**Background**

A toy company wants a flying airliner for children from eight up, for living rooms and calm gardens. Toy aeroplanes of this size fly too fast for indoors, so the product is an aeroplane-shaped toy quadcopter: it hovers like a drone and looks like an airliner. The maker moulds plastic and foam toys.

**Goals**

- Hover, climb, turn on the spot and fly in any direction under a 2.4 GHz handset, which is designed separately.
- Read as an airliner from 3 m: full-span wings, tailplane, fin and wheels, and nothing beside the tail that spoils its outline.
- Hover for 0.08 h (just under five minutes) on one charge, at about 21 W.
- Lift at least 1.2 times its own weight when the battery is nearly empty.
- Stand on its wheels on 10 mm carpet with every rotor clear.
- Keep its rotors at least 5 mm from a flat wall that it drifts into while level.
- Need no spare part after a 0.5 m drop onto its wheels.
- Let a child change a broken rotor without tools.

**Constraints**

- At most 440 mm long, 320 mm wide and 140 mm high; at most 110 g ready to fly.
- One 3.7 V lithium cell, to suit the maker's USB charging lead, which takes a two-pole plug at 3 mm pitch.
- The cell may be reached only with a tool, and the fastener must stay with its cover, as the rules for electric toys ask.
- 100,000 a year, at a factory cost of 10 euros or less without the handset.
- Moulds may have one side core at most. The only foam in stock weighs 150 kg/m³.
- Line workers assemble with screwdrivers, hand presses (cold or heated) and glue.

**Design reasoning**

**What has to be lifted**

I size for 98 g, which is 0.96 N. An 85 mm rotor at 11,500 rpm lifts about 47 g at 3.7 V. With its axis 65 mm from the centreline it just clears the fuselage: 65 − 42.4 = 22.6 mm, against a half width of 21.7 at the widest.

The hard landing is a 0.5 m drop, stopped over about 20 mm of leg and tyre: 0.5 / 0.02 = 25 g, or 24 N on the whole craft.

**Where four rotors fit on an airliner**

| Layout | For | Against |
|---|---|---|
| Four rotors inside the wings | Cleanest outline | The root chord is 61 mm, so a rotor shrinks to about 50 mm. That is 35% of the disc area and 1.7 times the hover power |
| Four arms, two ahead of the wings and two behind | All rotors in free air | They fit, but two more arms and guards stand beside the tail |
| **Two arms ahead of the wings, and a coaxial pair in the rear fuselage** | Tail and wings keep their outline | The lower rotor works in the upper one's wake, and the fuselage blocks some wash |

I take the third and pay for it in lift. The lower rotor gives a quarter less and the fuselage takes about 16 g: 3 × 47 + 35 − 16 = 160 g. A slot up to about 24 mm wide, from x = 189.5 to 317, lets the wash through.

The front pair controls roll, front against rear controls pitch, and upper against lower rear controls yaw. Each pair turns in opposite directions.

The lift acts at (103.5 × 94 + 235 × 66) / 160 = 158 mm behind the nose. The cell therefore sits well forward, which brings the centre of mass to about 156.

**A drive flat enough to stack**

Hover takes about 3 mN m at each rotor. A coreless brushed 8.5 × 20 motor gives 0.71 mN m per ampere and has 0.44 ohm.

| Drive | Result |
|---|---|
| Direct | 3 / 0.71 = 4.2 A, and 0.44 × 4.2² = 7.8 W of heat in each motor |
| Upright motor with spur gears | Cool, but a 20 mm can on end with 5 mm of shaft makes a pod at least 25 mm high |
| Brushless motors | Light and cool, but four speed controllers work against the 10 euros |
| **Lying motor, pinion and crown wheel** | 1.8 A and 1.4 W; the pod is 13.2 mm high, and the rear motors lie 11 mm apart |

With 9 and 26 teeth, 0.71 × 1.8 × 26/9 × 0.9 = 3.3 mN m. The motor's own friction leaves about 3. At 2.8 A about 4.9 mN m remains, and the tooth force is 4.9 / 5.2 = 0.94 N.

The gears have module 0.4, so their distance matters more than their strength. One nylon case holds the motor and the lower bush, and its cover holds the upper bush. The spindle can float 0.1 mm into mesh but only 0.02 mm out of it. This also holds in the lower rear drive, which is the same unit upside down.

**Foam that carries only itself**

Solid foam is too heavy: the full part of the fuselage, 43 × 33 × 300 mm at 80% fill and less about 86 cm³ for the slot, would weigh 38 g. I core fuselage, wings and tailplanes from below to a skin of about 3 mm. That is 0.46 kg/m², against 0.63 for a 0.7 mm polypropylene shell.

Such a skin shouldn't hold screws. A belly cover is the chassis and takes the arms, board, cell and legs. A strip along the crown reaches down to it with three posts, and three screws clamp the foam between them. Undoing these, with the upper rear rotor and the lamp plugs pulled off, frees the body for service.

**Rotors, guards and legs**

Rotors push onto a 1.3 mm shaft end, and three crush ribs grip it with an estimated 25 N. Anticlockwise rotors carry a pip under each blade, and the belly cover has pips where they belong. The lower rotor has its bore at the top, in a 3 mm neck that keeps its blades away from the foam.

Each front rotor has a half-ring guard on its outboard and forward side. The ring reaches 53 mm from the axis and the blades 42.4. It lies below the blades, so it is a bumper and no finger guard. One peg socket is round and the other 0.4 mm longer, to absorb moulding scatter.

The legs are 1 mm spring wire. In the hard landing each main wheel takes about 9 N at 16 mm from the leg's root: 144 N mm / 0.098 mm³ = 1,470 MPa. That is about where such wire yields, so it bends, and fingers can straighten it.

**Pieces and processes**

| Pieces | Material | Process | What it asks of the shape |
|---|---|---|---|
| Airframe, fin | Foam | Beads fused in a shut mould | All cores open downward; steps lean |
| Belly cover, strip, door, arm shells, rear spacer, wheel hubs, caps | PP | Injection moulding | Walls mostly 0.7 to 0.8; draft; straight pull |
| Rotors | PP | Injection moulding | Hubs hollowed to thin walls |
| Gear case and cover, pinion, guards | PA6 | Injection moulding | The case uses the one side core, for the motor's seat |
| Crown wheel | Acetal | Injection moulding | Teeth and hub in one cavity |
| Rotor shaft | Stainless steel 304 | Cold heading, knurling | Collar upset from the wire |
| Legs | Spring steel | Wire bending | One bend radius, 1.5 |
| Tyres | Foam | Moulding | Parted round the tread |
| Barometer pad | Felt | Stamping | Plain ring |
| Flight board | FR4 | Etched, placed, reflowed | 42 × 25 × 0.8 |

One arm top serves all four drives, so its mould makes 400,000 a year. Motors, bushes, cell, plugs, lamps, switch, screws and the door's insert are bought.

**Current and leads**

The motors take 4 × 1.8 A × 79% of the time = 5.7 A in hover. The 550 mAh, 25 C cell can give 13.75 A, and four motors at their 3 A limit, with lamps and logic, take 12.2 A.

A blocked motor would draw 3.7 / 0.44 = 8.4 A through a 3 A plug. The board reads each motor's current, holds it to 3 A and stops all four after 0.2 s.

That is firmware, and so is the handset's stop. A watchdog chip with its own clock therefore resets the controller once its main loop has been silent for 0.2 s. A reset lets go of the motors' switches, which resistors then hold off, and all four motors stay off until the handset starts them anew.

Motor leads run inside the arms. The cell's socket hangs on a pigtail, so that it comes out of the bay to be unplugged. The nose lamp's plug has three poles and can't be swapped with a motor's.

**Order of assembly**

1. Build four gear drives, and shut them in the arms.
2. Press insert and nose lamp into the belly cover. Screw on the board and arms, and plug in the leads from above.
3. Glue in the fin, lower the foam over the chassis, and screw down the strip.
4. Fit the wing lamps and legs from below, then wheels, guards and rotors.
5. Plug in the cell, tuck it in and shut the door.

**Check against the brief**

| Target | Verdict |
|---|---|
| Hover, climb, turn; 2.4 GHz | To be tested; the board carries radio and gyro |
| Airliner outline | To be tested from 3 m, with guards on the rear rotors; wings, tailplane, fin and wheels are there, and no arm stands beside the tail |
| 0.08 h at about 21 W | To be tested. 5.7 A × 3.7 V = 21 W, plus 0.6 W for lamps and logic; 0.08 h uses about 85% of the cell, and with 10 g of added guards 85% × (108 / 98)^1.5 = 98%, at about 25 W. That misses the 21 W and leaves the cell hardly any reserve, so lighter guards and rotors that lift more per watt have to be found |
| 1.2 times weight, cell nearly empty | To be tested; an estimated 130 g / 98 g = 1.3. That leaves 130 / 1.2 − 98 = 10 g for the added guards, and less if they block some wash |
| 10 mm carpet | Met: the lowest blade is about 35 mm up, and still 25 mm if the wheels sink right in |
| 5 mm from a flat wall | Met: 53 − 42.4 = 10.6 mm at the front guards; wing tips and tail keep a wall farther from the rear rotors |
| 0.5 m drop | To be tested; the main leg bends, and needs stronger wire if it cracks or fingers can't straighten it |
| Rotor change by hand | To be tested: no tool is needed, but the grip is an estimated 25 N |
| 440 × 320 × 140 mm | Met: 400 × 286 × 127 |
| 110 g | To be weighed with all four rotors guarded: about 98 g so far in this foam, which leaves 12 g; I state 98 g, since 85 g would need lighter beads than those in stock |
| One 3.7 V cell, plug at 3 mm pitch | Met: one 702535 cell, whose plug has two poles 3 mm apart |
| Tool and captive fastener | Tool: met, a cross-recess screw shuts the door. Captive: to be tested, since the screw's 1.6 thread goes in through the door's 1.4 hole and only 0.1 mm all round keeps it there; if it pulls out, the hole must be narrower |
| 100,000 a year, one side core | Side core: met, only the gear case has one. Output: not shown until cavities and cycle times are worked out, above all for the arm top |
| 10 euros | Not costed; brushed motors, one drive used four times and a shared arm top serve it. Pieces, moulds and labour must be priced before release |
| Screwdrivers, hand presses, glue | Met for the steps above, but not for soldering: the board must reach the line with switch, pigtail and aerial on it, and motors and lamps with their leads |

These weak spots stay open:

- There is little mass to spare, so the pieces must be weighed before the guards are drawn.
- The lower rotor's blades pass 7 mm under the foam at rest, an estimated 4 mm at full thrust and 2 mm in a flip. How far blades and arm bend has to be measured; if they come closer, the neck must be longer.

Two more could hurt a child, so I don't accept them, and they must be put right before release. Both needs are still missed, and the model lacks the guards and the cut-off asked for here:

- The rear rotors have no guards, and the front ones have only bumpers. All four need guards that keep a child's fingers and face off the blades, yet come off by hand for a rotor change, at some cost in mass, lift, hover time and outline. To be worked out are openings too small for a finger to reach the blades, a hold for the rear pair's guards, which the foam can't carry, and the wash that they block, all within the 10 g that the lift leaves.
- Protection of a blocked motor depends on firmware. The watchdog stops all four when the controller hangs, but the craft must also cut off a blocked motor without firmware. A plain current trip can't do it: a blocked motor is held to 3 A, and full thrust takes 2.8 A. What else tells the two apart, and how soon, has to be worked out.

design.py (build123d, millimetres) builds the pieces and their assembly, and ends with product, the parts list, where each made piece names the folder of its shop programs. Its other words: bodies: what moves as one, the first standing still; joins: how the copies of a body hold; joints: a tree, each at 0 in the pose drawn; holds_by: the pair that keeps a setting, or hand, or load; couples: gears, screws, belts and cables; rolls: how it runs on the floor; cables: drawn only; order: each copy with the way it comes from, and how far; show: about six seconds of the product at work; along: threaded on before the wire is fixed; yearly: how many are made in a year; spec: the ratings, loads, sizes and flows of such a product; turn: leaves its place by turning; drives: what moves each axis; balances: it walks, flies, swims or balances. Part 1 of 2:

FILE: design.py
"""Foam airliner drone: two rotors on front arms and a coaxial pair in the rear fuselage, each turned by a lying motor through a crown wheel."""

import functools
import math
from bisect import bisect
from itertools import accumulate

from build123d import *


# The craft: x runs aft from the nose, y to its right, z up from the floor. Airframe, fin, strip, belly and door share this datum.
DRAFT, PIN_DRAFT, SHUT_OFF = 1, 0.6, 3  # the last where a mould's halves shut on each other
WALL = 0.7  # PP shells
FRONT_X, FRONT_Y, FRONT_Z = 103.5, 65, 56  # where a front rotor's axis meets its motor's
SWEEP = 13  # front arms
REAR_X, REAR_Z = 235, 67
STACK = 11  # between the two rear motors
ROTOR_ANGLES = (11, -27, -54, -88)  # first blade of each rotor, from +x

# Airframe
MID = 62  # widest line of fuselage, wings and tailplanes
FUSELAGE = [  # x, half width, underside, top, widest line, fullness of the lower half
    (0, 0.8, 54, 55.4, 54.7, 2), (1, 4, 51, 58.4, 54.7, 2), (4, 7.4, 48, 61.6, 54.8, 2), (10, 11, 45.6, 65.2, 55.4, 2.1),
    (20, 15, 44, 70, 56.8, 2.3), (31, 18.3, 43.5, 75.6, 58.6, 2.6), (41, 20.2, 43.5, 78.6, 60, 2.9), (55, 21.5, 43.5, 80.8, 61.4, 3.1),
    (80, 21.7, 43.5, 82, MID, 3.2), (130, 21.7, 43.5, 82, MID, 3.2), (175, 21.2, 43.5, 81.5, MID, 3.2), (225, 20.6, 44, 81.2, MID, 3),
    (275, 19.3, 45.5, 80.2, MID, 2.8), (305, 17.6, 48, 79, MID, 2.6), (330, 15.6, 50.5, 77.6, MID, 2.5), (360, 12.6, 54, 75, MID, 2.5),
    (390, 9.4, 57.5, 71, MID, 2.5)]
BELLY_FROM, BELLY_TO, BELLY_Z, FLOOR_Z = 16, 188.4, 49, 46.3  # the flat underside, which seats the belly cover; the chin is flush with its floor
STERN_X, STERN_LEAN, STERN_EDGE = 380.5, 17, 1.5  # the tail's end; x on the widest line
TAILPLANE = [(321.5, 0), (356.5, 79), (378, 79), (363, 0)]
TAIL_ROOT_T, TAIL_TIP_T = 6.6, 4.8
ELEVATOR_YS, ELEVATOR_AHEAD = (20, 70), 7.5
CURL_Y, CURL_R, CURL_ANGLE = 117, 24, 58  # the wing tips turn up
WING = [  # way along the span, leading edge, trailing edge, thickness
    (19, 143.2, 204.1, 7.3), (40, 152.7, 209.3, 7.1), (70, 166.4, 216.6, 6.8), (100, 180, 224, 6.3), (114, 186.4, 227.4, 5.8), (122, 190.2, 229.4, 5.2),
    (128, 193.4, 231, 4.6), (134, 197.2, 232.6, 4.2), (139, 201.2, 234.2, 4), (143, 205.2, 235.6, 3.9), (146, 209.4, 236.6, 3.8), (148, 214, 237, 3.6),
    (149, 219, 236, 3)]
WING_TE = 3.4  # thickness near the trailing edge
WING_BLEND, TAIL_BLEND = 3, 1.6  # into the fuselage
FAN_X, FAN_Y, FAN_R, FAN_HUB_R, FAN_SPOKE, FAN_DOME, FAN_BUTTON = 186.5, 46.7, 14.8, 7.2, 5.6, 6, 2.2  # the spoked opening in each wing
PANEL_W, PANEL_DEPTH = 1.2, 0.5  # panel lines
SLAT_YS, SLAT_BACK = range(30, 115, 14), 9
FLAP_YS, FLAP_AHEAD, FLAP_TAB = ((62, 85), (92, 115)), 7.5, 4.5
PANES = [[(21.5, 0.9), (31, 0.9), (35, 8), (28, 13.6)], [(36.5, 9.4), (49.5, 13.6), (49.5, 19.3), (39, 17.6), (29.8, 14.6)], [(52, 14), (64, 15.2), (66, 20), (52, 19.6)]]
PANE_DEPTH = 0.8
SLOT_FROM, SLOT_TAPER_X, SLOT_TO, SLOT_W, SLOT_END_R = 189.5, 260, 317, 23.4, 7.5
SLOT_RIB_X, SLOT_RIB_R = 250, 3.5
CROSS_X, CROSS_W, CROSS_H = 264, 5, 8
SLOT_EDGE = 1.6
FOAM_GAP = 0.4  # round the chassis
FOAM_WALL = 3.05
CABIN = [  # the cores: x, half width, top, spring of the arch, its fullness
    (15, 9, 64, 56, 2), (20, 10.8, 65.9, 56.8, 1.95), (31, 13.9, 71.5, 58.6, 2.05), (41, 15.7, 75.2, 60, 2), (55, 16.9, 77.5, 61.4, 2.05), (66, 17, 78.2, MID, 2.05), (80, 17.1, 78.6, MID, 2.35),
    (130, 17.1, 78.6, MID, 2.35), (190, 16.5, 78.1, MID, 2.35)]
CHEEKS = [(186, 16.4, 78.3, MID, 2.25), (225, 15.5, 78.1, MID, 2.25), (248, 14.7, 77.8, MID, 2.3), (275, 13.7, 77.2, MID, 2.5), (315, 11.6, 75.5, MID, 2.5)]  # behind the lips of the rear slot
TAIL_CORE = [(318, 13.4, 75, MID, 2.05), (330, 12.5, 73, MID, 2.25), (360, 9.5, 70, MID, 2.45), (380, 7.3, 67.7, MID, 2.5)]
CORE_ENDS = ((BELLY_FROM + 2, 185.3), (188.5, 245.5), (252.6, 261.3), (267.3, 314.5), (320.4, 376))
WING_CORE_YS, WING_CORE_BACK, WING_CORE_AHEAD, FAN_FOOT = (21.9, 123), 10.6, 8.4, 60.4
TAILPLANE_CORE_YS = (17, 75.8)

# Fin
FIN = [  # x and height of the leading and of the trailing edge, half thickness, and its share near the trailing edge
    (329, 76.2, 379.4, 71, 2.8, 0.9), (325.5, 77.6, 381, 72.2, 5, 0.9), (326.5, 78.8, 381.8, 73.4, 4.6, 0.88), (329.5, 80, 382.4, 74.8, 3.6, 0.8), (334, 81.6, 383.4, 77.4, 3.2, 0.72),
    (340, 84.2, 385, 82, 3, 0.68), (348.5, 91, 388, 91, 2.8, 0.7), (356, 100, 391.2, 100, 2.6, 0.74), (365, 112, 395.2, 112, 2.4, 0.78), (372, 121, 398.4, 121, 2.2, 0.8),
    (377, 125, 399.6, 125, 2, 0.8), (384, 126.6, 399, 126.6, 1.4, 0.8)]
RUDDER_HINGE, RUDDER_LINES, RUDDER_W = ((377, 79), (390, 117)), (0, 0.3, 1), 4.6

# Spine strip
SPINE_XS = (41, 115.5, 172.5)
SPINE_W, SPINE_PIPS = 8.6, (82, 138)
SPINE_SQUEEZE = 0.3  # its screws draw it into the foam
POST_D, POST_BORE, POST_FOOT = 4.5, 3, 1
POST_ZS = (70, 74, 74)  # where strip and belly cover meet

# Arm and pod. A drive's origin is where rotor and motor axes meet; +x points away from the fuselage.
ARM_L, ARM_W, ARM_H, ARM_EDGE = 57, 12.5, 10.6, 2.2
SEAM, ARM_WALL, SPACER_WEB = 0.8, 0.75, 0.9
POD_R, POD_RIM, POD_TOP, POD_TOP_R = 10.75, 3, 6.8, 5.5
POD_CHINE, POD_FOOT, POD_FOOT_R = -4.4, -6.4, 7
EARS, EAR_D, EAR_TOP, EAR_SEAT = ((-12, 8), (-12, -8)), 4.6, 4.7, 1.8
EAR_BOSS_D, EAR_BOSS_Z = 3.2, -4.2
TABS, TAB_W, TAB_NECK, TAB_STEP, TAB_END = 3, 3.6, 2.4, -0.6, -2.8  # the gearbox keys into the drum's side
VENTS, VENT_R, VENT_L, VENT_W = 8, 7.9, 3.8, 1.3
LONG_SLOT_X, CROSS_SLOT_XS, DOT_XS, SLOT_Y = -16.2, (-23.2, -26.2), (-33.4, -36.6, -39.8), 3.1
SOCKET_R, SOCKET_ANGLE, SOCKET_D, SOCKET_Z, PEG_D, PEG_TIP_D = 12.8, 60, 3.8, -5.6, 2.6, 2.45  # for the guard
PEG_PLAY, PEG_RIB_L, PEG_RIBS = 0.05, 2.5, (4, 2)  # short ribs alone grip the pegs: all round in the first socket, on the flats of the second
SOCKET_SLOT = 0.4  # the second socket is so much longer toward the first, for the scatter of both mouldings
ROOT_X, ROOT_BOSS_D, WELL_D = -52.5, 3.3, 3.5  # each shell has a well, for the root's screw or for a post of the belly cover
RIB_XS, RIB_T, CRADLE_X, WIRE_WAY = (-29.55, -44), 1, -24.7, 3.6
WIRE_EXIT_Y, WIRE_EXIT_W = 3.9, 2.4  # in the arm's end
AIR_SLOTS = ((-18, 11), (-27, 3.2), (-36.5, 11.5))  # x and length, under and behind the motor: the rotor's wash runs through the arm

# Gearbox
MODULE, PINION_TEETH, CROWN_TEETH, PRESSURE, PINION_SHIFT, BACKLASH = 0.4, 9, 26, 20, 0.35, 0.16
PINION_X, PINION_L, PINION_ROOT_R, PINION_TIP_R = -7, 3, 1.4, 2.25
CROWN_RS, CROWN_TIP, CROWN_ROOT, CROWN_BACK, CROWN_HUB_D = (4.9, 5.2, 5.8), -1.6, -2.45, -3.25, 3.1
CASE_R, CASE_WALL, CASE_FLOOR, SEAT_R = 8.9, 0.6, -4.4, 3.3
COLLAR_D, COLLAR_STEP, COLLAR_TOP_D, COLLAR_TOP = 9, 8.6, 7.6, 10
MOTOR_X, JAW_END, JAW_R, JAW_H = -9, -17, 5.05, 5.6  # two jaws spring on the can
MOTOR_D, MOTOR_L, MOTOR_SHAFT, MOTOR_E, MOTOR_NOSE = 8.5, 20, 1, 5, 2.5  # coreless 8520
SHAFT_D, SHAFT_FROM, SHAFT_POINT = 1.5, -5, 0.2
THRUST_D, THRUST_FROM, THRUST_TO = 2.6, -3.38, -2.93  # a steel collar: it stops the crown wheel and runs on the lower bush
STUB_D, STUB_FROM, SHAFT_TO = 1.3, 10.2, 15.2  # the rotor's end is thinner, so that its knurl clears the upper bush
BUSH_D, BUSH_L, BUSH_FLANGE_D, BUSH_FLANGE, BUSH_TOP = 3, 2, 4, 0.4, 7.3
END_PLAY = 0.1  # over the crown wheel's hub, and 0.02 under the collar: a spindle only floats into mesh, either way up
PRESS, GRIP, TYRE_PRESS = 0.06, 0.2, 0.4  # interference: on knurls and trapped bushes; where a piece springs or ribs crush; in foam

# Rotor; its origin is the top of the ring that carries its blades
HUB_Z, HUB_L, HUB_D, HUB_RING_D, HUB_RING, HUB_HOLLOW = 23.4, 12.8, 5.8, 6.4, 2.4, 3.9
BORE_D, BORE_L, BORE_GRIP = 1.5, SHAFT_TO + HUB_L - HUB_Z, 0.08  # blind: its floor is the stop, and three ribs hold with about 25 N
RIB_LAND = 12  # degrees of the bore that each rib takes
LOWER_HUB_L, LOWER_HUB_D = 3, 5.6
NECK_L, NECK_D = 3, 4.4  # the lower rotor hangs on a neck, since thrust bends its blades and its arm up toward the fuselage
PIP_R, PIP_AT = 0.9, (12, 4)  # a pip under each anticlockwise blade, and on the belly cover where such a rotor belongs
BLADES, BLADE_T, BLADE_Z, BLADE_CAMBER = 3, 0.7, -1.1, 0.012
BLADE = [(2, -1.4), (41.5, 0), (41.5, 9.6), (9.5, 13.2), (2, 1)]  # outline, from the root along the leading edge
BLADE_PITCH = [(1, 0.3), (43, 0.15)]  # radius, and the slope there at rest: a blade flattens as it spins
BLADE_ROOT_T, BLADE_ROOT_R = 1.6, 8  # a blade is thicker toward the hub, on its underside, from this radius

# Guard
GUARD_R, GUARD_W, GUARD_H, GUARD_Z = 51.5, 3, 4.2, 14.6
GROOVE_W, GROOVE_H, GROOVE_RAMP = 1.8, 3.55, (17, 38)  # under the ring and its spokes; it runs out toward a spoke's root
SPOKE_W, SPOKE_H, SPOKE_Z, SPOKE_KNEE, SPOKE_RIB_D = 3.2, 4, 6.8, (44, 8.8), 1.6

# Landing gear
WHEEL_D, WHEEL_W, RIM_D, WHEEL_HUB_L = 22, 7, 11.5, 8
LEG_D, LEG_BEND = 1, 1.5
BARB_D, BARB_L = 1.2, 0.6  # a head on each axle, which the ribs of its cap close round
NOSE_WHEEL_X, NOSE_KNEE, NOSE_SCREW_X = 69, (68, 26), 58.6  # the strut leans forward under the belly
MAIN_X, MAIN_Y, MAIN_KNEE_Z, MAIN_ROOT_Y, MAIN_SCREW_X = 185, 25, 27, 9, 177.5
CAP_D, CAP_L, CAP_GRIP = 5, 3.2, 2.2

# Belly cover, which is the chassis, and door
BELLY_PLAN, BELLY_SLOPE = [(10, 8.8), (30, 15.2), (54, 18.6), (150, 18.6), (196, 17.9)], 50  # x and half width of its rim
BRACKET_TO, GUSSET_TO, GUSSET_T = -46.5, -41, 1  # under a front arm, along it
CHEEK_Y, CHEEK_Z, ARM_PLAY = 16.8, 54.6, 0.1  # walls that clock the arms
GIRDER, GIRDER_Z = [(122.4, 13.2), (169.6, 13.2), (179, 6.8)], 52.2  # a rib each side, from the front arms to the rear one
SOCKET_TO, SOCKET_TOP = 184.4, 58  # the rear arm's walls
KEEL_W = 2.4  # a web that ties the rear arm's boss to the main leg's and to the last post
BAY_FROM, BAY_TO, BAY_W, BAY_Z = 62.5, 107.6, 26.2, 54.7
BAY_WINDOWS = ((65.7, 80.8, 30, 50), (84.2, 99.3, 30, 50), (102.8, 107.2, 25.4, BAY_Z))  # from, to, width, sill: three straps are left of its roof; the last is the pigtail's
DOOR_T, DOOR_BOSS, TONGUE_Y, TONGUE_W, DOOR_SCREW_X, DOOR_PLAY = 0.8, 0.4, 10, 4, 110.9, 0.2
DOOR_SCREW, DOOR_SCREW_L, WAIST_D, WAIST_L, DOOR_HOLE = 1.6, 5, 1.15, 3, 1.4  # captive: its thread is larger than the door's hole
NUT_D, NUT_T, NUT_Z, NUT_CORE_D = 2.6, 2, 49.2, 3.2  # a knurled brass heat-set insert M1.6 x 2, and the core under its seat
BELLY_SEAT_Z, SPRUE_X = 49.3, 122
VENTS_BELOW = ((22.5, 13), (27, 16), (31.5, 19), (36, 21), (46, 24), (128.8, 21), (140.6, 22), (145.2, 14), (150.5, 6), (155, 6), (169.4, 19))  # x and length of slots in the floor
VENTS_BESIDE = ((50.5, 8.8, 9), (55, 9.6, 8), (115, 5.5, 6), (119.5, 5.3, 8), (133.3, 8.8, 7), (160, 9.4, 6), (164.5, 9.4, 6), (176.5, 12, 5), (181, 11, 7))  # x, y and length, on both sides
SLOT_BELOW = 3  # their width
NOSE_LAMP_X, NOSE_LAMP_Z, LAMP_D = 52, 49.5, 3

# Electrics
BOARD_X, BOARD_Z, BOARD_L, BOARD_W, BOARD_T = 148.2, 49.6, 42, 25, 0.8
BOARD_SCREWS, BOARD_RESTS = ((-3.5, 9.7), (-3.5, -9.7)), [(x, y) for x in (-19.8, 19.8) for y in (-11.6, 11.6)]
LEAD_SOCKETS, LEAD_PITCH = [(-17.5, -8.8, -90), (-17.5, 8.8, -90), (17.5, 8.8, 90), (17.5, -8.8, 90)], 1.2  # on top: the four motors
NOSE_SOCKET, NOSE_POLES = (-17.5, -2.9, -90), 3  # the nose lamp's has a third pole, dead, in the middle: it can't be swapped with a motor's
LAMP_SOCKETS, LAMP_WINDOW = [(4.5, 8.6, 0), (4.5, -8.6, 180)], 8  # below: the wing lamps are plugged in from outside
SWITCH_AT, BAROMETER_AT, AERIAL_AT = (-12.6, 0), (14.5, -1.2), (16.4, 4.4)  # switch and barometer face down
PAD_D, PAD_HOLE, PAD_T = 9.5, 3.5, 3
PIGTAIL_AT, PIGTAIL_D = [(-18.6, 4.2), (-18.6, 1.4)], 1.3  # plus and minus
CELL_L, CELL_W, CELL_T, CELL_BOARD, CELL_X = 37, 25, 7, 4, 64  # 702535, well forward for balance
PLUG_X, PLUG_Y, PLUG_W, PLUG_T, PLUG_PITCH, SOCKET_L, GRIP_L = 105, 6.5, 6.6, 4.2, 3, 8, 5  # the cell's plug and socket lie loose behind it
STRIP_AT, STRIP_Z, STRIP_L, STRIP_W, STRIP_LAMPS = (155.9, 28), 61.4, 84, 4, 5  # under each wing
LAMP_LEAD_X, LAMP_LEAD_W = BOARD_X + LAMP_SOCKETS[0][0], 2.2  # slots for their leads
STRIP_ANGLE = 65.5
SMALL_SCREW, LARGE_SCREW = 1.4, 1.7
PILOTS = {SMALL_SCREW: 1.1, LARGE_SCREW: 1.35}


def posts(places, diameter, start, end, taper=PIN_DRAFT):
    """Round posts with draft, as wide as the diameter at their free end."""
    with BuildPart() as group:
        with BuildSketch(Plane.XY.offset(end)):
            with Locations([(x, y) for x, y, *_ in places]):
                Circle(diameter / 2)
        extrude(amount=start - end, taper=-taper)
    return group.part


def block(x0, x1, width, start, end, radius=0.6, taper=PIN_DRAFT, y=0):
    """A rounded block with draft, which has its sizes at start and narrows toward end."""
    with BuildPart() as body:
        with BuildSketch(Plane.XY.offset(start)):
            with Locations(((x0 + x1) / 2, y)):
                RectangleRounded(x1 - x0, width, radius)
        extrude(amount=end - start, taper=taper)
    return body.part


def pilots(places, screw, mouth, depth):
    """Cored holes for tapping screws; a negative depth runs upward."""
    return posts(places, PILOTS[screw] - 0.04, mouth, mouth - depth)


def arch(x, half, mid, high, power, slope=0.04):
    """Half a section at x, from its widest line up or down. A power of 2 is an ellipse, more is fuller; it leans in, for draft."""
    lean = slope * abs(high)
    turns = [k * math.pi / 400 for k in range(401)]
    rise = [abs(math.sin(t)) ** (2 / power) if 0 < k < 400 else 0 for k, t in enumerate(turns)]
    fine = [Vector(x, (half - lean * r) * math.copysign(abs(math.cos(t)) ** (2 / power), math.cos(t)), mid + high * r) for t, r in zip(turns, rise)]
    run = [0, *accumulate((b - a).length for a, b in zip(fine, fine[1:]))]
    spots = [(bisect(run, s := run[-1] * k / 12) - 1, s) for k in range(1, 12)]
    points = [fine[0], *(fine[i] + (fine[i + 1] - fine[i]) * ((s - run[i]) / (run[i + 1] - run[i])) for i, s in spots), fine[-1]]
    ways = [Vector(0, -lean, way * high).normalized() * (run[-1] / 12) for way in (1, -1)]
    return Edge.make_spline(points, ways, parameters=list(range(13)), scale=False)


def smooth(given, count, crowd):
    """Rows on smooth curves through the given ones, which never overshoot them; crowd draws them together toward the first row, or the last if negative."""
    steps = [math.hypot(b[0] - a[0], b[1] - a[1]) for a, b in zip(given, given[1:])]
    rates = [[(v - u) / h for u, v in zip(a, b)] for a, b, h in zip(given, given[1:], steps)]
    slopes = [rates[0], *([2 * p * q / (p + q) if p * q > 0 else 0 for p, q in zip(a, b)] for a, b in zip(rates, rates[1:])), rates[-1]]
    rows = []
    for f in (i / (count - 1) for i in range(count)):
        s, k = sum(steps) * (f - crowd * f * (1 - f)), 0
        while k < len(steps) - 1 and s > steps[k]:
            s, k = s - steps[k], k + 1
        t, h = s / steps[k], steps[k]
        rows.append([(1 + 2 * t) * (1 - t) ** 2 * a + t * (1 - t) ** 2 * h * p + t * t * (3 - 2 * t) * b + t * t * (t - 1) * h * q
                     for a, b, p, q in zip(given[k], given[k + 1], slopes[k], slopes[k + 1])])
    return rows


@functools.cache
def stations():
    return smooth(FUSELAGE, 34, 0.85)


def fuselage(sunk=0):
    """The fuselage's skin, or the skin of its nose sunk in by so much."""
    rows = [r for r in stations() if not sunk or 8 < r[0] < 100]
    return Solid.make_loft([Wire([arch(x, half - sunk, mid, z1 - sunk - mid, 2.1), arch(x, half - sunk, mid, z0 + sunk - mid, n)]) for x, half, z0, z1, mid, n in rows])


def span_plane(way):
    """The plane of the right wing's section, so far along its span: x runs aft, y out of the upper face."""
    turn = min(max(way - CURL_Y, 0) / CURL_R, math.radians(CURL_ANGLE))
    straight = way - CURL_Y - turn * CURL_R
    along = Vector(0, math.cos(turn), math.sin(turn))
    return Plane(Vector(0, CURL_Y + CURL_R * math.sin(turn), MID + CURL_R * (1 - math.cos(turn))) + along * straight, x_dir=(1, 0, 0), z_dir=-along)


def wing_edges(y):
    """Leading and trailing edge of the wing's straight part."""
    (y0, *root, _), (y1, *outer, _) = WING[0], WING[4]
    return [a + (b - a) * (y - y0) / (y1 - y0) for a, b in zip(root, outer)]


@functools.cache
def wing():
    shape = [(0, 0, 0), (0.015, 0.5, 0), (0.06, 0.84, 0), (0.16, 0.99, 0), (0.3, 1, 0), (0.5, 0.82, 0.18), (0.7, 0.5, 0.5), (0.88, 0.1, 0.9), (0.96, 0, 0.88), (0.99, 0, 0.52), (1, 0, 0)]
    run = [0, *accumulate(math.hypot(50 * (b[0] - a[0]), 3 * (b[1] - a[1]) + 1.7 * (b[2] - a[2])) for a, b in zip(shape, shape[1:]))]  # along the chord, and shares of both thicknesses
    face = lambda way, front, back, t, te: Edge.make_spline([span_plane(way).from_local_coords((front + (back - front) * u, (v * t + w * te) / 2)) for u, v, w in shape], parameters=run)
    root, *outer = smooth(WING, 24, -0.7)
    rows = [[a + (b - a) * share for a, b in zip(root, outer[0])] for share in (0, 0.12, 0.24, 0.38, 0.54, 0.75)] + outer
    wires = []
    for way, front, back, t in rows:
        flare = WING_BLEND * math.exp((root[0] - way) / 2.2)
        wires.append(Wire([face(way, front - flare, back + flare, side * (t + 2 * flare), side * (min(WING_TE, t) + 2 * flare)) for side in (1, -1)]))
    return Solid.make_loft(wires)


def panel_lines(lines, skin):
    """Shallow grooves in the upper face of a wing or tailplane."""
    with BuildPart() as grooves:
        with BuildSketch(Plane.XY.offset(MID + 0.4)):
            for a, b in lines:
                SlotCenterPoint((Vector(a) + Vector(b)) / 2, b, PANEL_W)
        extrude(amount=8)
        add(skin.moved(Location((0, 0, -PANEL_DEPTH))), mode=Mode.SUBTRACT)
    return grooves.part


def wing_lines():
    """Slats, and flaps with their tabs."""
    lines = [[(wing_edges(y)[0] + SLAT_BACK, y) for y in (SLAT_YS[0], SLAT_YS[-1])]]
    lines += [[(wing_edges(y)[0] + d, y) for d in (2.5, SLAT_BACK)] for y in SLAT_YS]
    for ys in FLAP_YS:
        lines += [[(wing_edges(y)[1] - FLAP_AHEAD, y) for y in ys], *([(wing_edges(y)[1] - d, y) for d in (2.5, FLAP_AHEAD)] for y in ys)]
        lines += [[(wing_edges(y)[1] - FLAP_TAB, y) for y in (ys[0] + 5, ys[1] - 5)]]
    return panel_lines(lines, wing())


def fan_windows():
    """The three windows of a wing's opening, which flare to both faces."""
    with BuildPart() as windows:
        with BuildSketch(Plane((FAN_X, FAN_Y, MID))) as plan:
            Circle(FAN_R - 0.4)
            Circle(FAN_HUB_R + 0.4, mode=Mode.SUBTRACT)
            with PolarLocations(FAN_R / 2, 3, 60):
                Rectangle(FAN_R, FAN_SPOKE + 0.8, mode=Mode.SUBTRACT)
            fillet(plan.vertices(), 1.8)
        extrude(amount=6, taper=-10, both=True)
    return windows.part


def fan_dome():
    with BuildPart() as dome:
        for radius, top in ((FAN_HUB_R - 0.2, FAN_DOME), (FAN_BUTTON, FAN_DOME + 0.9)):
            with Locations((FAN_X, FAN_Y, MID + top)):
                Sphere(radius, arc_size1=20, align=(Align.CENTER, Align.CENTER, Align.MAX))
    return dome.part


def tailplane_edges(y):
    (front, _), (tip_front, span), (tip_back, _), (back, _) = TAILPLANE
    return front + (tip_front - front) * y / span, back + (tip_back - back) * y / span


@functools.cache
def tailplane():
    span = TAILPLANE[1][1]
    with BuildPart() as plane:
        with BuildSketch(Plane.XY.offset(MID)) as plan:
            Polygon(*TAILPLANE[::-1], align=None)
            tips = plan.vertices().group_by(Axis.Y)[-1].sort_by(Axis.X)
            fillet(tips[0], 8)
            fillet(plan.vertices().sort_by(Axis.X)[-1], 2.6)
        extrude(amount=TAIL_ROOT_T, both=True)
        with BuildSketch(Plane.YZ.shift_origin((0, 0, MID))):
            Polygon((0, -TAIL_ROOT_T / 2), (span + 1, -TAIL_TIP_T / 2), (span + 1, TAIL_TIP_T / 2), (0, TAIL_ROOT_T / 2), align=None)
        extrude(amount=400, mode=Mode.INTERSECT)
        fillet([e for f in plane.faces() if abs(f.normal_at().Z) > 0.9 for e in f.edges() if e.center().Y > 1], 2.2)
    return plane.part


def elevator_lines():
    hinge = [(tailplane_edges(y)[1] - ELEVATOR_AHEAD, y) for y in ELEVATOR_YS]
    return panel_lines([hinge, *([(x, y), (x + ELEVATOR_AHEAD - 3, y)] for x, y in hinge)], tailplane())


@functools.cache
def fin_blank():
    """Sections with round edges; the lowest make the foot, a tongue that lies in a groove of the tail."""
    wires, run = [], None
    for front, z, back, back_z, half, aft in smooth(FIN, 30, 0.6):
        shape = [(0, 0), (0.012, 0.44), (0.045, 0.76), (0.12, 0.95), (0.3, 1), (0.6, 0.6 + 0.4 * aft), (0.88, aft), (0.96, 0.88 * aft), (0.99, 0.52 * aft), (1, 0)]
        run = run or [0, *accumulate(math.hypot(45 * (b[0] - a[0]), 3.5 * (b[1] - a[1])) for a, b in zip(shape, shape[1:]))]
        nose, chord = Vector(front, 0, z), Vector(back - front, 0, back_z - z)
        wires.append(Wire([Edge.make_spline([nose + chord * u + Vector(0, side * v * half) for u, v in shape], parameters=run) for side in (1, -1)]))
    return Solid.make_loft(wires)


def make_fin():
    foot, head = (Vector(p) for p in RUDDER_HINGE)
    across = [foot + (head - foot) * share for share in RUDDER_LINES]
    with BuildPart() as rudder:
        with BuildSketch(Plane.XZ.offset(0.2)):
            for a, b in ((foot, head), *((p, p + Vector(RUDDER_W, 0)) for p in across)):
                SlotCenterPoint((a + b) / 2, b, PANEL_W)
        extrude(amount=8)
        add(fin_blank().moved(Location((0, PANEL_DEPTH, 0))), mode=Mode.SUBTRACT)
    with BuildPart() as fin:
        add(fin_blank())
        add([rudder.part, rudder.part.mirror(Plane.XZ)], mode=Mode.SUBTRACT)
    return fin.part


def stern_plane():
    return Plane((STERN_X, 0, MID), x_dir=(0, 1, 0), z_dir=(math.cos(math.radians(STERN_LEAN)), 0, -math.sin(math.radians(STERN_LEAN))))


def rear_slot():
    """The well of the rear rotors, with a rib on each wall behind the pod."""
    end = SLOT_TO - SLOT_END_R
    with BuildPart() as well:
        with BuildSketch(Plane.XY.offset(MID)) as plan:
            with BuildLine():
                Polyline((end, SLOT_END_R), (SLOT_TAPER_X, SLOT_W / 2), (SLOT_FROM, SLOT_W / 2), (SLOT_FROM, -SLOT_W / 2), (SLOT_TAPER_X, -SLOT_W / 2), (end, -SLOT_END_R))
                ThreePointArc((end, -SLOT_END_R), (SLOT_TO, 0), (end, SLOT_END_R))
            make_face()
            fillet(plan.vertices().group_by(Axis.X)[0], 7)
            fillet(plan.vertices().filter_by_position(Axis.X, SLOT_TAPER_X - 1, SLOT_TAPER_X + 1), 40)
            fillet(plan.vertices().filter_by_position(Axis.X, end - 1, end + 1), 6)
            with Locations((SLOT_RIB_X, SLOT_W / 2 + 0.5), (SLOT_RIB_X, -SLOT_W / 2 - 0.5)):
                Circle(SLOT_RIB_R, mode=Mode.SUBTRACT)
            fillet(plan.vertices().filter_by_position(Axis.X, SLOT_RIB_X - 4, SLOT_RIB_X + 4), 3)
        extrude(amount=22, taper=-1.5, both=True)
    return well.part


def spine_band(above, below, width):
    """A band along the crown of the fuselage, between two heights over it."""
    crown = [(r[0], r[3]) for r in stations() if 25 < r[0] < 205]
    with BuildPart() as band:
        with BuildSketch(Plane.XZ):
            with BuildLine():
                top, under = (Spline([(x, z + d) for x, z in crown]) for d in (above, below))
                Line(top @ 0, under @ 0)
                Line(top @ 1, under @ 1)
            make_face()
        extrude(amount=width, both=True)
        with BuildSketch():
            SlotCenterPoint(((SPINE_XS[0] + SPINE_XS[2]) / 2, 0), (SPINE_XS[2], 0), width)
        extrude(amount=100, mode=Mode.INTERSECT)
    return band.part


def crown_z(x):
    a, b = next((a, b) for a, b in zip(stations(), stations()[1:]) if b[0] > x)
    return a[3] + (b[3] - a[3]) * (x - a[0]) / (b[0] - a[0])


def drive_places():
    """Front left, front right, rear upper, rear lower."""
    return [Location((FRONT_X, -FRONT_Y, FRONT_Z), (0, 0, -90 - SWEEP)), Location((FRONT_X, FRONT_Y, FRONT_Z), (0, 0, 90 + SWEEP)),
            Location((REAR_X, 0, REAR_Z)), Location((REAR_X, 0, REAR_Z - STACK), (180, 0, 0))]


def strip_places():
    """The lamp strips, right and left; x runs along each, from its inner end."""
    return [Location((STRIP_AT[0], side * STRIP_AT[1], STRIP_Z), (0, 0, side * STRIP_ANGLE)) for side in (1, -1)]


def fuselage_core(rows, start, end):
    """An arch on drafted sides, between two drafted ends; an end that stands in the rear slot leans more."""
    wires, foot, high = [], 40, 42
    front, back = (high * math.tan(math.radians(SHUT_OFF if SLOT_FROM < x < SLOT_TO else DRAFT)) for x in (start, end))
    for x, half, top, mid, power in smooth(rows, 3 * len(rows), 0):
        crown, wide = arch(x, half, mid, top - mid, power, 0.012), half + 0.012 * (mid - foot)
        corners = [crown @ 1, (x, -wide, foot), (x, wide, foot), crown @ 0]
        wires.append(Wire([crown, *(Edge.make_line(a, b) for a, b in zip(corners, corners[1:]))]))
    with BuildPart() as core:
        add(Solid.make_loft(wires))
        with BuildSketch(Plane.XZ.shift_origin((0, 0, foot + 1))):
            Polygon((start - 0.2, 0), (end + 0.2, 0), (end + 0.2 - back, high), (start - 0.2 + front, high), align=None)
        extrude(amount=30, both=True, mode=Mode.INTERSECT)
    return core.part


def wing_core():
    """The right wing is hollow below, but for its edges, the rim of its opening and the land for its lamps."""
    corners = [(wing_edges(y)[0] + WING_CORE_BACK, y) for y in WING_CORE_YS] + [(wing_edges(y)[1] - WING_CORE_AHEAD, y) for y in WING_CORE_YS[::-1]]
    with BuildPart() as core:
        with BuildSketch(Plane.XY.offset(MID + 3)) as plan:
            Polygon(*corners[::-1], align=None)
            fillet(plan.vertices(), 2)
        extrude(amount=-9, taper=-DRAFT)
        add(wing().moved(Location((0, 0, -FOAM_WALL))), mode=Mode.INTERSECT)
        add(posts([(FAN_X, FAN_Y)], 2 * (FAN_R + FOAM_WALL), MID + 5, FAN_FOOT, DRAFT), mode=Mode.SUBTRACT)
        add(posts([(FAN_X, FAN_Y)], 2 * (FAN_HUB_R - FOAM_WALL), FAN_FOOT - 1, MID + 1.2, DRAFT))
    return core.part


def tailplane_core():
    edges = [tailplane_edges(y) for y in TAILPLANE_CORE_YS]
    with BuildPart() as core:
        for ahead, skin in ((ELEVATOR_AHEAD + 1, FOAM_WALL), (FOAM_WALL, FOAM_WALL + PANEL_DEPTH)):  # thicker under the elevator's lines
            corners = [(front + FOAM_WALL + 0.4, y) for (front, _), y in zip(edges, TAILPLANE_CORE_YS)] + [(back - ahead, y) for (_, back), y in zip(edges, TAILPLANE_CORE_YS)][::-1]
            with BuildPart():
                with BuildSketch(Plane.XY.offset(MID + 1)) as plan:
                    Polygon(*corners[::-1], align=None)
                    fillet(plan.vertices(), 3.6)
                extrude(amount=-6, taper=-DRAFT)
                add(tailplane().moved(Location((0, 0, -skin))), mode=Mode.INTERSECT)
    return core.part


@functools.cache
def foam_pockets():
    """The airframe's cores, and what the arms, the lamps and their leads take from it, all open to below."""
    pockets = [  # place of the ceiling, from, to, width
        (Location((0, 0, REAR_Z + ARM_H / 2 + 0.2)), SLOT_FROM - 8, SLOT_FROM + 4, ARM_W + 1.5 * FOAM_GAP),
        *((place * Location((0, 0, ARM_H / 2 + 0.1)), -ARM_L, GUSSET_TO, ARM_W + FOAM_GAP) for place in drive_places()[:2]),
        *((place, -7, STRIP_L + 1, STRIP_W + FOAM_GAP) for place in strip_places()),
        *((Location((LAMP_LEAD_X, 0, STRIP_Z), (0, 0, angle)), 14, STRIP_AT[1] - 3, LAMP_LEAD_W) for angle in (90, -90))]
    with BuildPart() as room:
        for place, start, end, width in pockets:
            with BuildSketch(Plane(place)):
                with Locations(((start + end) / 2, 0)):
                    RectangleRounded(end - start, width, 0.8)
            extrude(amount=42 - place.position.Z, taper=-DRAFT)
    cores = [fuselage_core(rows, *CORE_ENDS[k]) for k, rows in enumerate((CABIN, CHEEKS, CHEEKS, CHEEKS, TAIL_CORE))]
    return [room.part, *cores, *(core for half in (wing_core(), tailplane_core()) for core in (half, half.mirror(Plane.XZ)))]


def post_holes():
    with BuildPart() as holes:
        with BuildSketch(Plane.XY.offset(POST_ZS[0])):
            with Locations([(x, 0) for x in SPINE_XS]):
                Circle(POST_D / 2 + 0.1)
        extrude(amount=16, taper=-DRAFT)
    return holes.part


def make_airframe():
    with BuildPart() as foam:
        add(fuselage())
        split(bisect_by=stern_plane(), keep=Keep.BOTTOM)
        fillet(foam.faces().sort_by(Axis.X)[-1].edges(), STERN_EDGE)
        add(rear_slot(), mode=Mode.SUBTRACT)
        fillet([e for e in foam.edges(Select.NEW) if e.bounding_box().min.Z > MID + 5], SLOT_EDGE)
        add([tailplane(), tailplane().mirror(Plane.XZ)])
        fillet(foam.edges(Select.NEW).filter_by(lambda e: abs(e.center().Y) > 5), TAIL_BLEND)
        add([wing(), wing().mirror(Plane.XZ)])
        for cut in (wing_lines(), fan_windows(), elevator_lines()):
            add([cut, cut.mirror(Plane.XZ)], mode=Mode.SUBTRACT)
        add([fan_dome(), fan_dome().mirror(Plane.XZ)])
        with BuildPart(mode=Mode.SUBTRACT):  # cockpit panes
            with BuildSketch(Plane.XY.offset(MID + 1)) as panes:
                for corners in PANES:
                    Polygon(*corners[::-1], align=None)
                fillet(panes.vertices(), 0.9)
                mirror(about=Plane.XZ)
            extrude(amount=25)
            add(fuselage(PANE_DEPTH), mode=Mode.SUBTRACT)
        add(spine_band(3, 0.1 - WALL + SPINE_SQUEEZE, SPINE_W + FOAM_GAP), mode=Mode.SUBTRACT)
        add(fin_blank(), mode=Mode.SUBTRACT)
        add(post_holes(), mode=Mode.SUBTRACT)
        with BuildSketch(Plane.XZ):
            step = BELLY_FROM - FOAM_GAP
            Polygon((0, 40), (STERN_X, 40), (STERN_X, BELLY_Z), (step, BELLY_Z), (step - 0.1, FLOOR_Z), (0, FLOOR_Z), align=None)
        extrude(amount=30, both=True, mode=Mode.SUBTRACT)
        with BuildSketch(Plane.XZ):
            with Locations((CROSS_X, MID + 1)):
                SlotOverall(CROSS_H, CROSS_W, rotation=90)
        extrude(amount=SLOT_W / 2 + 2, both=True)
        for pocket in foam_pockets():
            add(pocket, mode=Mode.SUBTRACT)
    return foam.part


def make_spine_strip():
    with BuildPart() as strip:
        add(spine_band(0.1, 0.1 - WALL, SPINE_W))
        for x, z in zip(SPINE_XS, POST_ZS):
            with BuildPart():
                with BuildSketch(Plane((x, 0, z))):
                    Circle(POST_D / 2)
                extrude(amount=crown_z(x) - z + 1, taper=-PIN_DRAFT)
                add(spine_band(5, -0.3, SPINE_W), mode=Mode.SUBTRACT)
        for x, z in zip(SPINE_XS, POST_ZS):
            with BuildSketch(Plane((x, 0, z + POST_FOOT))):
                Circle(POST_BORE / 2)
            extrude(amount=16, taper=-PIN_DRAFT, mode=Mode.SUBTRACT)
        with Locations([(x, 0, z) for x, z in zip(SPINE_XS, POST_ZS)]):
            Hole(SMALL_SCREW / 2 + 0.05, 2)
        with Locations([(x, 0, crown_z(x) + 0.4) for x in SPINE_PIPS]):
            Sphere(1.6, arc_size1=35, align=(Align.CENTER, Align.CENTER, Align.MAX))
    return strip.part


def pod_form(inset, upper):
    """Drum and arm of a shell as one solid, from the seam up or down; with an inset, the room inside it."""
    way, r = (1 if upper else -1), POD_R - inset
    start = SEAM - way * bool(inset)
    rim, end, end_r = (POD_RIM, POD_TOP, POD_TOP_R) if upper else (POD_CHINE, POD_FOOT, POD_FOOT_R)
    end -= way * inset
    with BuildPart() as form:
        with BuildSketch(Plane.XZ):
            Polygon(*[(0, start), (r, start), (r - 0.03 * abs(rim), rim - way * 0.58 * inset), (end_r - 0.3 * inset, end), (0, end)][::way], align=None)
        revolve(axis=Axis.Z)
        with BuildPart() as arm:
            with BuildSketch(Plane.XY.offset(start)):
                with Locations((-ARM_L + inset, 0)):
                    Rectangle(ARM_L - 4 - 3 * inset, ARM_W - 2 * inset, align=(Align.MIN, Align.CENTER))
            extrude(amount=way * (ARM_H / 2 - inset) - start, taper=DRAFT)
            fillet(arm.edges().filter_by(Axis.X).group_by(Axis.Z)[-1 if upper else 0], ARM_EDGE - inset)
    return form.part


def tab_notches(floor, mouth, width, lean=SHUT_OFF):
    with BuildPart() as notches:
        with BuildSketch(Plane.XY.offset(floor)):
            with PolarLocations(POD_R - 0.4, TABS):
                Rectangle(2.4, width)
        extrude(amount=mouth - floor, taper=-lean)
    return notches.part


def ear_plan(diameter, inward):
    """Screw ears, each drawn on into the corner between drum and arm."""
    with BuildSketch() as plan:
        for x, y in EARS:
            SlotCenterPoint((x + inward / 2, y - math.copysign(inward / 2, y)), (x, y), diameter)
    return plan.sketch


def root_well(way):
    """The well at a shell's root, up or down from the seam, and the screw's hole in its floor."""
    return [posts([(ROOT_X, 0)], WELL_D, way * ARM_H, SEAM + way * ARM_WALL), posts([(ROOT_X, 0)], LARGE_SCREW + 0.1, SEAM + way, SEAM - way, 0)]


def make_arm_top():
    with BuildPart() as shell:
        add(pod_form(0, True))
        with BuildSketch(Plane.XY.offset(SEAM)):
            add(ear_plan(EAR_D, 1.2))
        extrude(amount=EAR_TOP - SEAM, taper=DRAFT)
        add(pod_form(ARM_WALL, True), mode=Mode.SUBTRACT)
        add(tab_notches(POD_RIM + 0.1, 0, TAB_W + 0.2), mode=Mode.SUBTRACT)
        with BuildSketch(Plane.XY.offset(SEAM + 1)):
            Circle(COLLAR_D / 2 + 0.1)
            with PolarLocations(VENT_R, VENTS, 180 / VENTS):
                SlotOverall(VENT_L, VENT_W)
            for y in (SLOT_Y, -SLOT_Y):
                with Locations((LONG_SLOT_X, y)):
                    SlotOverall(7.4, 1.5)
                with Locations([(x, y * 0.8) for x in CROSS_SLOT_XS]):
                    SlotOverall(3.8, 1.1, rotation=90)
                with Locations([(x, y) for x in DOT_XS]):
                    Circle(0.6)
        extrude(amount=POD_TOP, mode=Mode.SUBTRACT)
        add([posts([(ROOT_X, 0)], WELL_D + 2 * ARM_WALL, (ARM_H - ARM_WALL) / 2, SEAM), block(CRADLE_X - 0.4, CRADLE_X + 0.4, 3, (ARM_H - ARM_WALL) / 2, MOTOR_D / 2, 0.2, 0)])
        add(root_well(1), mode=Mode.SUBTRACT)
        with Locations([(x, y, EAR_TOP + 1) for x, y in EARS]):
            CounterBoreHole(SMALL_SCREW / 2 + 0.05, 1.4, EAR_TOP + 1 - EAR_SEAT, EAR_TOP + 1)
    return shell.part


def blade_sheet(hand, above=BLADE_T / 2, below=BLADE_T / 2):
    """The twisted, cambered sheet that a blade is cut from, with its thick root."""
    (inner, steep), (outer, flat) = BLADE_PITCH
    wires = []
    for radius, thicker in ((inner, BLADE_ROOT_T - BLADE_T), (BLADE_ROOT_R, 0), (outer, 0)):
        drop = steep + (flat - steep) * (radius - inner) / (outer - inner)
        points = [Vector(radius, hand * y, BLADE_Z - drop * y - BLADE_CAMBER * y * y) for y in (-4, 5.5, 15)]
        upper, lower = (Edge.make_spline([p + Vector(0, 0, lift) for p in points], parameters=[0, 0.5, 1]) for lift in (above, -below - thicker))
        wires.append(Wire([upper, Edge.make_line(upper @ 1, lower @ 1), lower, Edge.make_line(lower @ 0, upper @ 0)]))
    return Solid.make_loft(wires, ruled=True)


def blade(hand):
    """hand 1 turns clockwise seen from above, -1 the other way."""
    with BuildPart() as sheet:
        add(blade_sheet(hand))
        with BuildSketch(Plane.XY.offset(-HUB_L)) as plan:
            Polygon(*[(r, hand * y) for r, y in BLADE][::hand], align=None)
            fillet([v for v in plan.vertices() if v.X > HUB_RING_D], 1.4)
        extrude(amount=HUB_L, mode=Mode.INTERSECT)
        if hand < 0:
            r, y = PIP_AT
            with Locations(sheet.part.find_intersection_points(Axis((r, -y, -HUB_L), (0, 0, 1)))[0][0] + Vector(0, 0, 0.4)):
                Sphere(PIP_R, arc_size2=0, align=(Align.CENTER, Align.CENTER, Align.MAX))
    return sheet.part


def ribbed_bore(diameter, between, depth):
    """A blind bore along z with a lead-in. Three flutes reach out to the diameter, and leave three narrow crush ribs with so much between them."""
    off = (diameter ** 2 - between ** 2) / (diameter - between * math.cos(math.radians(60 - RIB_LAND / 2))) / 4
    with BuildPart() as bore:
        with BuildSketch():
            Circle(between / 2)
            with PolarLocations(off, 3):
                Circle(diameter / 2 - off)
        extrude(amount=depth)
        Cone(diameter / 2 + 0.2, between / 2 - 0.1, 0.7, align=(Align.CENTER, Align.CENTER, Align.MIN))
    return bore.part


def rotor(hand, length, foot_d):
    with BuildPart() as whole:
        with BuildSketch(Plane.XZ) as hub:
            Polygon((0, 0), (0, -length), (foot_d / 2, -length), (HUB_D / 2, -HUB_RING), (HUB_RING_D / 2, -HUB_RING), (HUB_RING_D / 2, 0), align=None)
            fillet(hub.vertices().group_by(Axis.Y)[-1].sort_by(Axis.X)[-1], 0.3)
        revolve(axis=Axis.Z)
        with PolarLocations(0, BLADES):
            add(blade(hand))
    return whole.part


def upper_rotor(hand):
    with BuildPart() as whole:
        add(rotor(hand, HUB_L, HUB_D - 0.8))
        add(posts([(0, 0)], HUB_HOLLOW - 0.2, 1, BORE_L + WALL - HUB_L, DRAFT), mode=Mode.SUBTRACT)
        with Locations((0, 0, -HUB_L)):
            add(ribbed_bore(BORE_D, STUB_D - BORE_GRIP, BORE_L), mode=Mode.SUBTRACT)
    return whole.part


def make_rotor_cw():
    return upper_rotor(1)


def make_rotor_ccw():
    return upper_rotor(-1)


def make_rotor_lower():
    with BuildPart() as whole:  # clockwise; it hangs on its shaft, so its bore opens upward
        add(rotor(1, LOWER_HUB_L, LOWER_HUB_D))
        add(posts([(0, 0)], NECK_D, 0, NECK_L, DRAFT))
        add(posts([(0, 0)], HUB_HOLLOW - 0.2, -LOWER_HUB_L, NECK_L - BORE_L - WALL, DRAFT), mode=Mode.SUBTRACT)
        with Locations((0, 0, NECK_L)):
            add(ribbed_bore(BORE_D, STUB_D - BORE_GRIP, BORE_L), rotation=(180, 0, 0), mode=Mode.SUBTRACT)
    return whole.part


def guard_sockets():
    return [(SOCKET_R * math.cos(math.radians(a)), SOCKET_R * math.sin(math.radians(a))) for a in (SOCKET_ANGLE, -SOCKET_ANGLE)]


def guard_grooves():
    """Ring, arc and spokes are hollow below, but for where they join."""
    half = GROOVE_W / 2
    with BuildPart() as spoke:
        with BuildSketch(Plane.XZ):
            (r0, z0), (r1, z1) = (SOCKET_R, SPOKE_Z), SPOKE_KNEE
            middle, (start, full) = lambda r: z0 + (z1 - z0) * (r - r0) / (r1 - r0), GROOVE_RAMP
            Polygon((start, 0), (r1, 0), *((r, middle(r) + SPOKE_H / 2 - 0.85) for r in (r1, full)), (start, middle(start) - SPOKE_H / 2), align=None)
        extrude(amount=SPOKE_W, both=True)
        add(block(r0 + 3.4, r1 - 0.5, GROOVE_W + 0.28, 1, GUARD_Z), mode=Mode.INTERSECT)
    with BuildPart() as grooves:
        ring, arc = (GUARD_R, GUARD_Z - GUARD_H / 2, GROOVE_H), (SOCKET_R, SPOKE_Z - SPOKE_H / 2, GROOVE_H - 0.3)
        for (r, foot, deep), start, end in ((ring, -88, -SOCKET_ANGLE - 2.5), (ring, 2.5 - SOCKET_ANGLE, SOCKET_ANGLE - 2.5), (ring, SOCKET_ANGLE + 2.5, 88), (arc, 12 - SOCKET_ANGLE, SOCKET_ANGLE - 12)):
            with BuildSketch(Plane.XZ.rotated((0, 0, start))):
                Polygon((r - half, foot - 0.1), (r + half, foot - 0.1), (r + half - 0.05, foot + deep), (r - half + 0.05, foot + deep), align=None)
            revolve(axis=Axis.Z, revolution_arc=end - start)
        with PolarLocations(0, 2, -SOCKET_ANGLE, 2 * SOCKET_ANGLE, endpoint=True):
            add(spoke.part)
    return grooves.part

def make_guard():
    with BuildPart() as spoke:
        with BuildSketch(Plane.XZ) as side:
            line = [(SOCKET_R, SPOKE_Z), SPOKE_KNEE, (GUARD_R, GUARD_Z - 0.3)]
            Polygon(*[(r, z - SPOKE_H / 2 + 0.2) for r, z in line], *[(r, z + SPOKE_H / 2 - 0.2) for r, z in line[::-1]], align=None)
            fillet(side.vertices().filter_by_position(Axis.X, SPOKE_KNEE[0] - 1, SPOKE_KNEE[0] + 1), 4)
        extrude(amount=SPOKE_W / 2, both=True)
        fillet([e for e in spoke.edges() if abs(e.center().Y) > 1 and SOCKET_R + 1 < e.center().X < GUARD_R - 1], 0.5)
        add(posts([(GUARD_R - GUARD_W / 2, 0)], SPOKE_RIB_D, GUARD_Z - 1.5, GUARD_Z + GUARD_H / 2 - 0.2))
    with BuildPart() as guard:
        with BuildSketch(Plane.XZ.rotated((0, 0, -90))) as ring:
            with Locations((GUARD_R, GUARD_Z)):
                Rectangle(GUARD_W, GUARD_H)
            fillet(ring.vertices().group_by(Axis.Y)[-1], 1)
            fillet(ring.vertices().group_by(Axis.Y)[0], 0.3)
        revolve(axis=Axis.Z, revolution_arc=180)
        fillet([e for e in guard.edges() if e.center().X < 0.1], 0.2)
        with BuildSketch(Plane.XZ.rotated((0, 0, -SOCKET_ANGLE))):
            with Locations((SOCKET_R, SPOKE_Z)):
                RectangleRounded(SPOKE_W, SPOKE_H - 0.2, 0.6)
        revolve(axis=Axis.Z, revolution_arc=2 * SOCKET_ANGLE)
        with PolarLocations(0, 2, -SOCKET_ANGLE, 2 * SOCKET_ANGLE, endpoint=True):
            add(spoke.part)
        add(guard_grooves(), mode=Mode.SUBTRACT)
        with BuildPart() as peg:
            with BuildSketch(Plane.XZ):
                top = SPOKE_Z + SPOKE_H / 2
                Polygon((0, SOCKET_Z - 0.6), (PEG_D / 2 - 0.4, SOCKET_Z - 0.6), (PEG_TIP_D / 2, SOCKET_Z), (PEG_D / 2, SEAM), (SOCKET_D / 2 - 0.1, SEAM),
                        (SOCKET_D / 2 + 0.1, SPOKE_Z), (SOCKET_D / 2 + 0.05, top), (0, top), align=None)
            revolve(axis=Axis.Z)
            add([peg.part.moved(Location(at)) for at in guard_sockets()], mode=Mode.REPLACE)
            for at, count in zip(guard_sockets(), PEG_RIBS):  # crush ribs, with a lead-in
                with Locations((*at, SEAM - PEG_RIB_L)):
                    with PolarLocations((PEG_D + GRIP) / 2 - 0.3, count):
                        Cylinder(0.3, PEG_RIB_L, align=(Align.CENTER, Align.CENTER, Align.MIN))
                        Cone(0.1, 0.3, 0.8, align=(Align.CENTER, Align.CENTER, Align.MAX))
        add(posts(guard_sockets(), 2.2, top, SEAM + 2), mode=Mode.SUBTRACT)
    return guard.part


def make_tyre():
    with BuildPart() as tyre:
        with BuildSketch(Plane.XZ) as tread:
            with Locations(((RIM_D - TYRE_PRESS) / 2, 0)):
                Rectangle((WHEEL_D - RIM_D + TYRE_PRESS) / 2, WHEEL_W, align=(Align.MIN, Align.CENTER))
            fillet(tread.vertices().group_by(Axis.X)[-1], WHEEL_W / 2 - 0.3)
            fillet(tread.vertices().group_by(Axis.X)[0], 0.6)
        revolve(axis=Axis.Z)
    return tyre.part


def tray_fittings(pod_floor, arm_floor, corner):
    """What stands in the lower half of an arm: the gearbox's seat, the motor's cradle, and ribs that stop the motor and locate the top shell."""
    inner, low = ARM_W / 2 - ARM_WALL, arm_floor - 0.3
    with BuildPart() as fittings:
        with BuildSketch(Plane.YZ):
            Polygon((WIRE_WAY / 2, low), (inner + 0.3 - corner, low), (inner + 0.3, low + corner), (inner + 0.3, SEAM), (inner - 0.1, SEAM), (inner - 0.15, SEAM + 0.8),
                    (inner - 0.5, SEAM + 1.2), (inner - 1.5, SEAM + 1.2), (inner - 1.8, -2), (WIRE_WAY / 2 + 0.1, -3), align=None)
            mirror(about=Plane.YZ)
        extrude(amount=-ARM_L)
        with BuildSketch(Plane.XY.offset(low)):
            with Locations([(x, 0) for x in RIB_XS]):
                Rectangle(RIB_T, 2 * ARM_W)
        extrude(amount=9, taper=PIN_DRAFT, mode=Mode.INTERSECT)
        with BuildPart():
            with BuildSketch(Plane.YZ.offset(CRADLE_X)):
                Polygon((corner - inner - 0.3, low), (inner + 0.3 - corner, low), (inner + 0.3, low + corner), (inner + 0.3, -2.4), (-inner - 0.3, -2.4), (-inner - 0.3, low + corner), align=None)
                Circle(MOTOR_D / 2, mode=Mode.SUBTRACT)
            extrude(amount=1, both=True)
            add(block(CRADLE_X - RIB_T / 2, CRADLE_X + RIB_T / 2, 2 * ARM_W, low, 0, 0.2), mode=Mode.INTERSECT)
        with BuildSketch(Plane.XY.offset(pod_floor - 0.3)):
            Circle(SEAT_R)
            Circle(SEAT_R - ARM_WALL, mode=Mode.SUBTRACT)
        extrude(amount=CASE_FLOOR - pod_floor + 0.3)
    return fittings.part


def wire_exits():
    with BuildPart() as notches:
        with BuildSketch(Plane.XY.offset(SEAM - 2)):
            with Locations((-ARM_L, WIRE_EXIT_Y), (-ARM_L, -WIRE_EXIT_Y)):
                Rectangle(3 * ARM_WALL, WIRE_EXIT_W)
        extrude(amount=4, taper=-SHUT_OFF)
    return notches.part


def make_arm_bottom():
    with BuildPart() as shell:
        add(pod_form(0, False))
        with BuildSketch(Plane.XY.offset(SEAM)):
            add(ear_plan(EAR_BOSS_D, 2.2))
        extrude(amount=EAR_BOSS_Z - SEAM, taper=DRAFT)
        with BuildSketch(Plane.XY.offset(SEAM)):
            with Locations(guard_sockets()):
                Circle(PEG_D / 2 + ARM_WALL + 0.15)
        extrude(amount=SOCKET_Z - SEAM, taper=DRAFT)
        with BuildSketch(Plane.XY.offset(SEAM)):
            with PolarLocations(POD_R + 0.3, 2, -SOCKET_ANGLE, 2 * SOCKET_ANGLE, endpoint=True):
                Rectangle(2.4, 2.6)
        extrude(amount=POD_CHINE + 0.3 - SEAM, taper=DRAFT)
        add(pod_form(ARM_WALL, False), mode=Mode.SUBTRACT)
        with BuildSketch(Plane.XY.offset(-ARM_H / 2)):
            for x, length in AIR_SLOTS:
                with Locations((x, 2.2), (x, -2.2)):
                    SlotOverall(length, 2.8)
        extrude(amount=ARM_WALL + 0.1, mode=Mode.SUBTRACT)
        add([tray_fittings(POD_FOOT + ARM_WALL, ARM_WALL - ARM_H / 2, 1), posts([(ROOT_X, 0)], WELL_D + 2 * ARM_WALL, (ARM_WALL - ARM_H) / 2, SEAM)])
        add([tab_notches(TAB_STEP - 0.1, 2, TAB_W + 0.2), tab_notches(TAB_END - 0.1, 2, TAB_NECK + 0.2)], mode=Mode.SUBTRACT)
        add([wire_exits(), pilots(EARS, SMALL_SCREW, SEAM, 4), *root_well(-1)], mode=Mode.SUBTRACT)
        with BuildSketch(Plane.XY.offset(SOCKET_Z)):
            with Locations(guard_sockets()[0]):
                Circle((PEG_TIP_D + PEG_PLAY) / 2)
            with Locations(guard_sockets()[1]):
                SlotCenterToCenter(SOCKET_SLOT, PEG_TIP_D + PEG_PLAY, rotation=90)
        extrude(amount=SEAM - SOCKET_Z, taper=-math.degrees(math.atan((PEG_D - PEG_TIP_D) / 2 / (SEAM - SOCKET_Z))), mode=Mode.SUBTRACT)
    return shell.part


def make_rear_spacer():
    """The middle of the rear arm: two lower halves back to back, on one web, whose windows let the wash through."""
    middle, high, web = -STACK / 2, SEAM + STACK / 2, (SPACER_WEB - STACK) / 2
    with BuildPart() as spacer:
        for inset, mode in ((0, Mode.ADD), (ARM_WALL, Mode.SUBTRACT)):
            with BuildSketch(Plane.XY.offset(SEAM)):
                Circle(POD_R - inset)
                with Locations((-ARM_L / 2, 0)):
                    Rectangle(ARM_L - 2 * inset, ARM_W - 2 * inset)
                if not inset:
                    add(ear_plan(EAR_BOSS_D, 2.2))
            extrude(amount=bool(inset) * SPACER_WEB / 2 - high, taper=0.7 if inset else -0.7, mode=mode)
        with BuildSketch(Plane.XY.offset(middle)):
            Circle(CASE_R)
            Circle(SEAT_R + 0.5, mode=Mode.SUBTRACT)
            with PolarLocations(CASE_R / 2, 3):
                Rectangle(CASE_R + 1, 2, mode=Mode.SUBTRACT)
            Circle(SEAT_R - ARM_WALL)
            for start, end in ((ROOT_X + 3, RIB_XS[1]), (RIB_XS[1], RIB_XS[0]), (RIB_XS[0], CRADLE_X), (CRADLE_X, -CASE_R - 0.6)):
                with Locations(((start + end) / 2, 0)):
                    RectangleRounded(end - start - 1.2, ARM_W - 2 * ARM_WALL - 0.4, 1)
        extrude(amount=ARM_WALL, mode=Mode.SUBTRACT)
        add([tray_fittings(web, web, 0.1), posts([(ROOT_X, 0)], ROOT_BOSS_D, middle, SEAM)])
        add([tab_notches(TAB_STEP - 0.1, 2, TAB_W + 0.2), tab_notches(web, 2, TAB_NECK + 0.2, PIN_DRAFT)], mode=Mode.SUBTRACT)
        add([wire_exits(), pilots(EARS, SMALL_SCREW, SEAM, SEAM - web), pilots([(ROOT_X, 0)], LARGE_SCREW, SEAM, high)], mode=Mode.SUBTRACT)
        mirror(about=Plane.XY.offset(middle))
    return spacer.part


def make_gear_case():
    floor = CASE_FLOOR + CASE_WALL
    with BuildPart() as case:
        with BuildSketch(Plane.XZ):
            Polygon((0, floor - BUSH_L + BUSH_FLANGE), (BUSH_D / 2 + CASE_WALL, floor - BUSH_L + BUSH_FLANGE), (BUSH_D / 2 + CASE_WALL, CASE_FLOOR), (CASE_R - 0.6, CASE_FLOOR),
                    (CASE_R - 0.06, CASE_FLOOR + 0.6), (CASE_R, 0), (CASE_R, SEAM), (0, SEAM), align=None)
        revolve(axis=Axis.Z)
        for start, high in ((JAW_END, JAW_H), (MOTOR_X, MOTOR_D)):  # the jaws, and the shoulder that they stand on
            with BuildSketch(Plane.YZ.offset(start)):
                Circle(JAW_R)
                Rectangle(ARM_W, high, mode=Mode.INTERSECT)
            extrude(amount=-start - 6)
        for width, bottom in ((TAB_W, TAB_STEP), (TAB_NECK, TAB_END)):
            with BuildSketch(Plane.XY.offset(bottom)):
                with PolarLocations(POD_R - 1.15, TABS):
                    Rectangle(2, width)
            extrude(amount=SEAM - bottom)
        add(case_room(), mode=Mode.SUBTRACT)
        add(motor_room(), mode=Mode.SUBTRACT)
        with BuildSketch(Plane.XY.offset(CASE_FLOOR)):  # windows between six spokes
            Circle(CASE_R - 1.4)
            Circle(SEAT_R + 0.1, mode=Mode.SUBTRACT)
            with PolarLocations(CASE_R / 2, 6):
                Rectangle(CASE_R, 1.6, mode=Mode.SUBTRACT)
        extrude(amount=CASE_WALL, mode=Mode.SUBTRACT)
        with Locations((0, 0, floor)):
            CounterSinkHole((BUSH_D - PRESS) / 2, BUSH_D / 2 + 0.15, 3)
    return case.part


def case_room():
    bore, floor = CASE_R - CASE_WALL, CASE_FLOOR + CASE_WALL
    with BuildPart() as room:
        with BuildSketch(Plane.XZ):
            Polygon((0, floor), (bore - 0.3, floor), (bore - 0.06, floor + 0.3), (bore, -0.4), (bore, SEAM + 0.2), (bore + 0.08, ARM_H / 2), (0, ARM_H / 2), align=None)
        revolve(axis=Axis.Z)
    return room.part
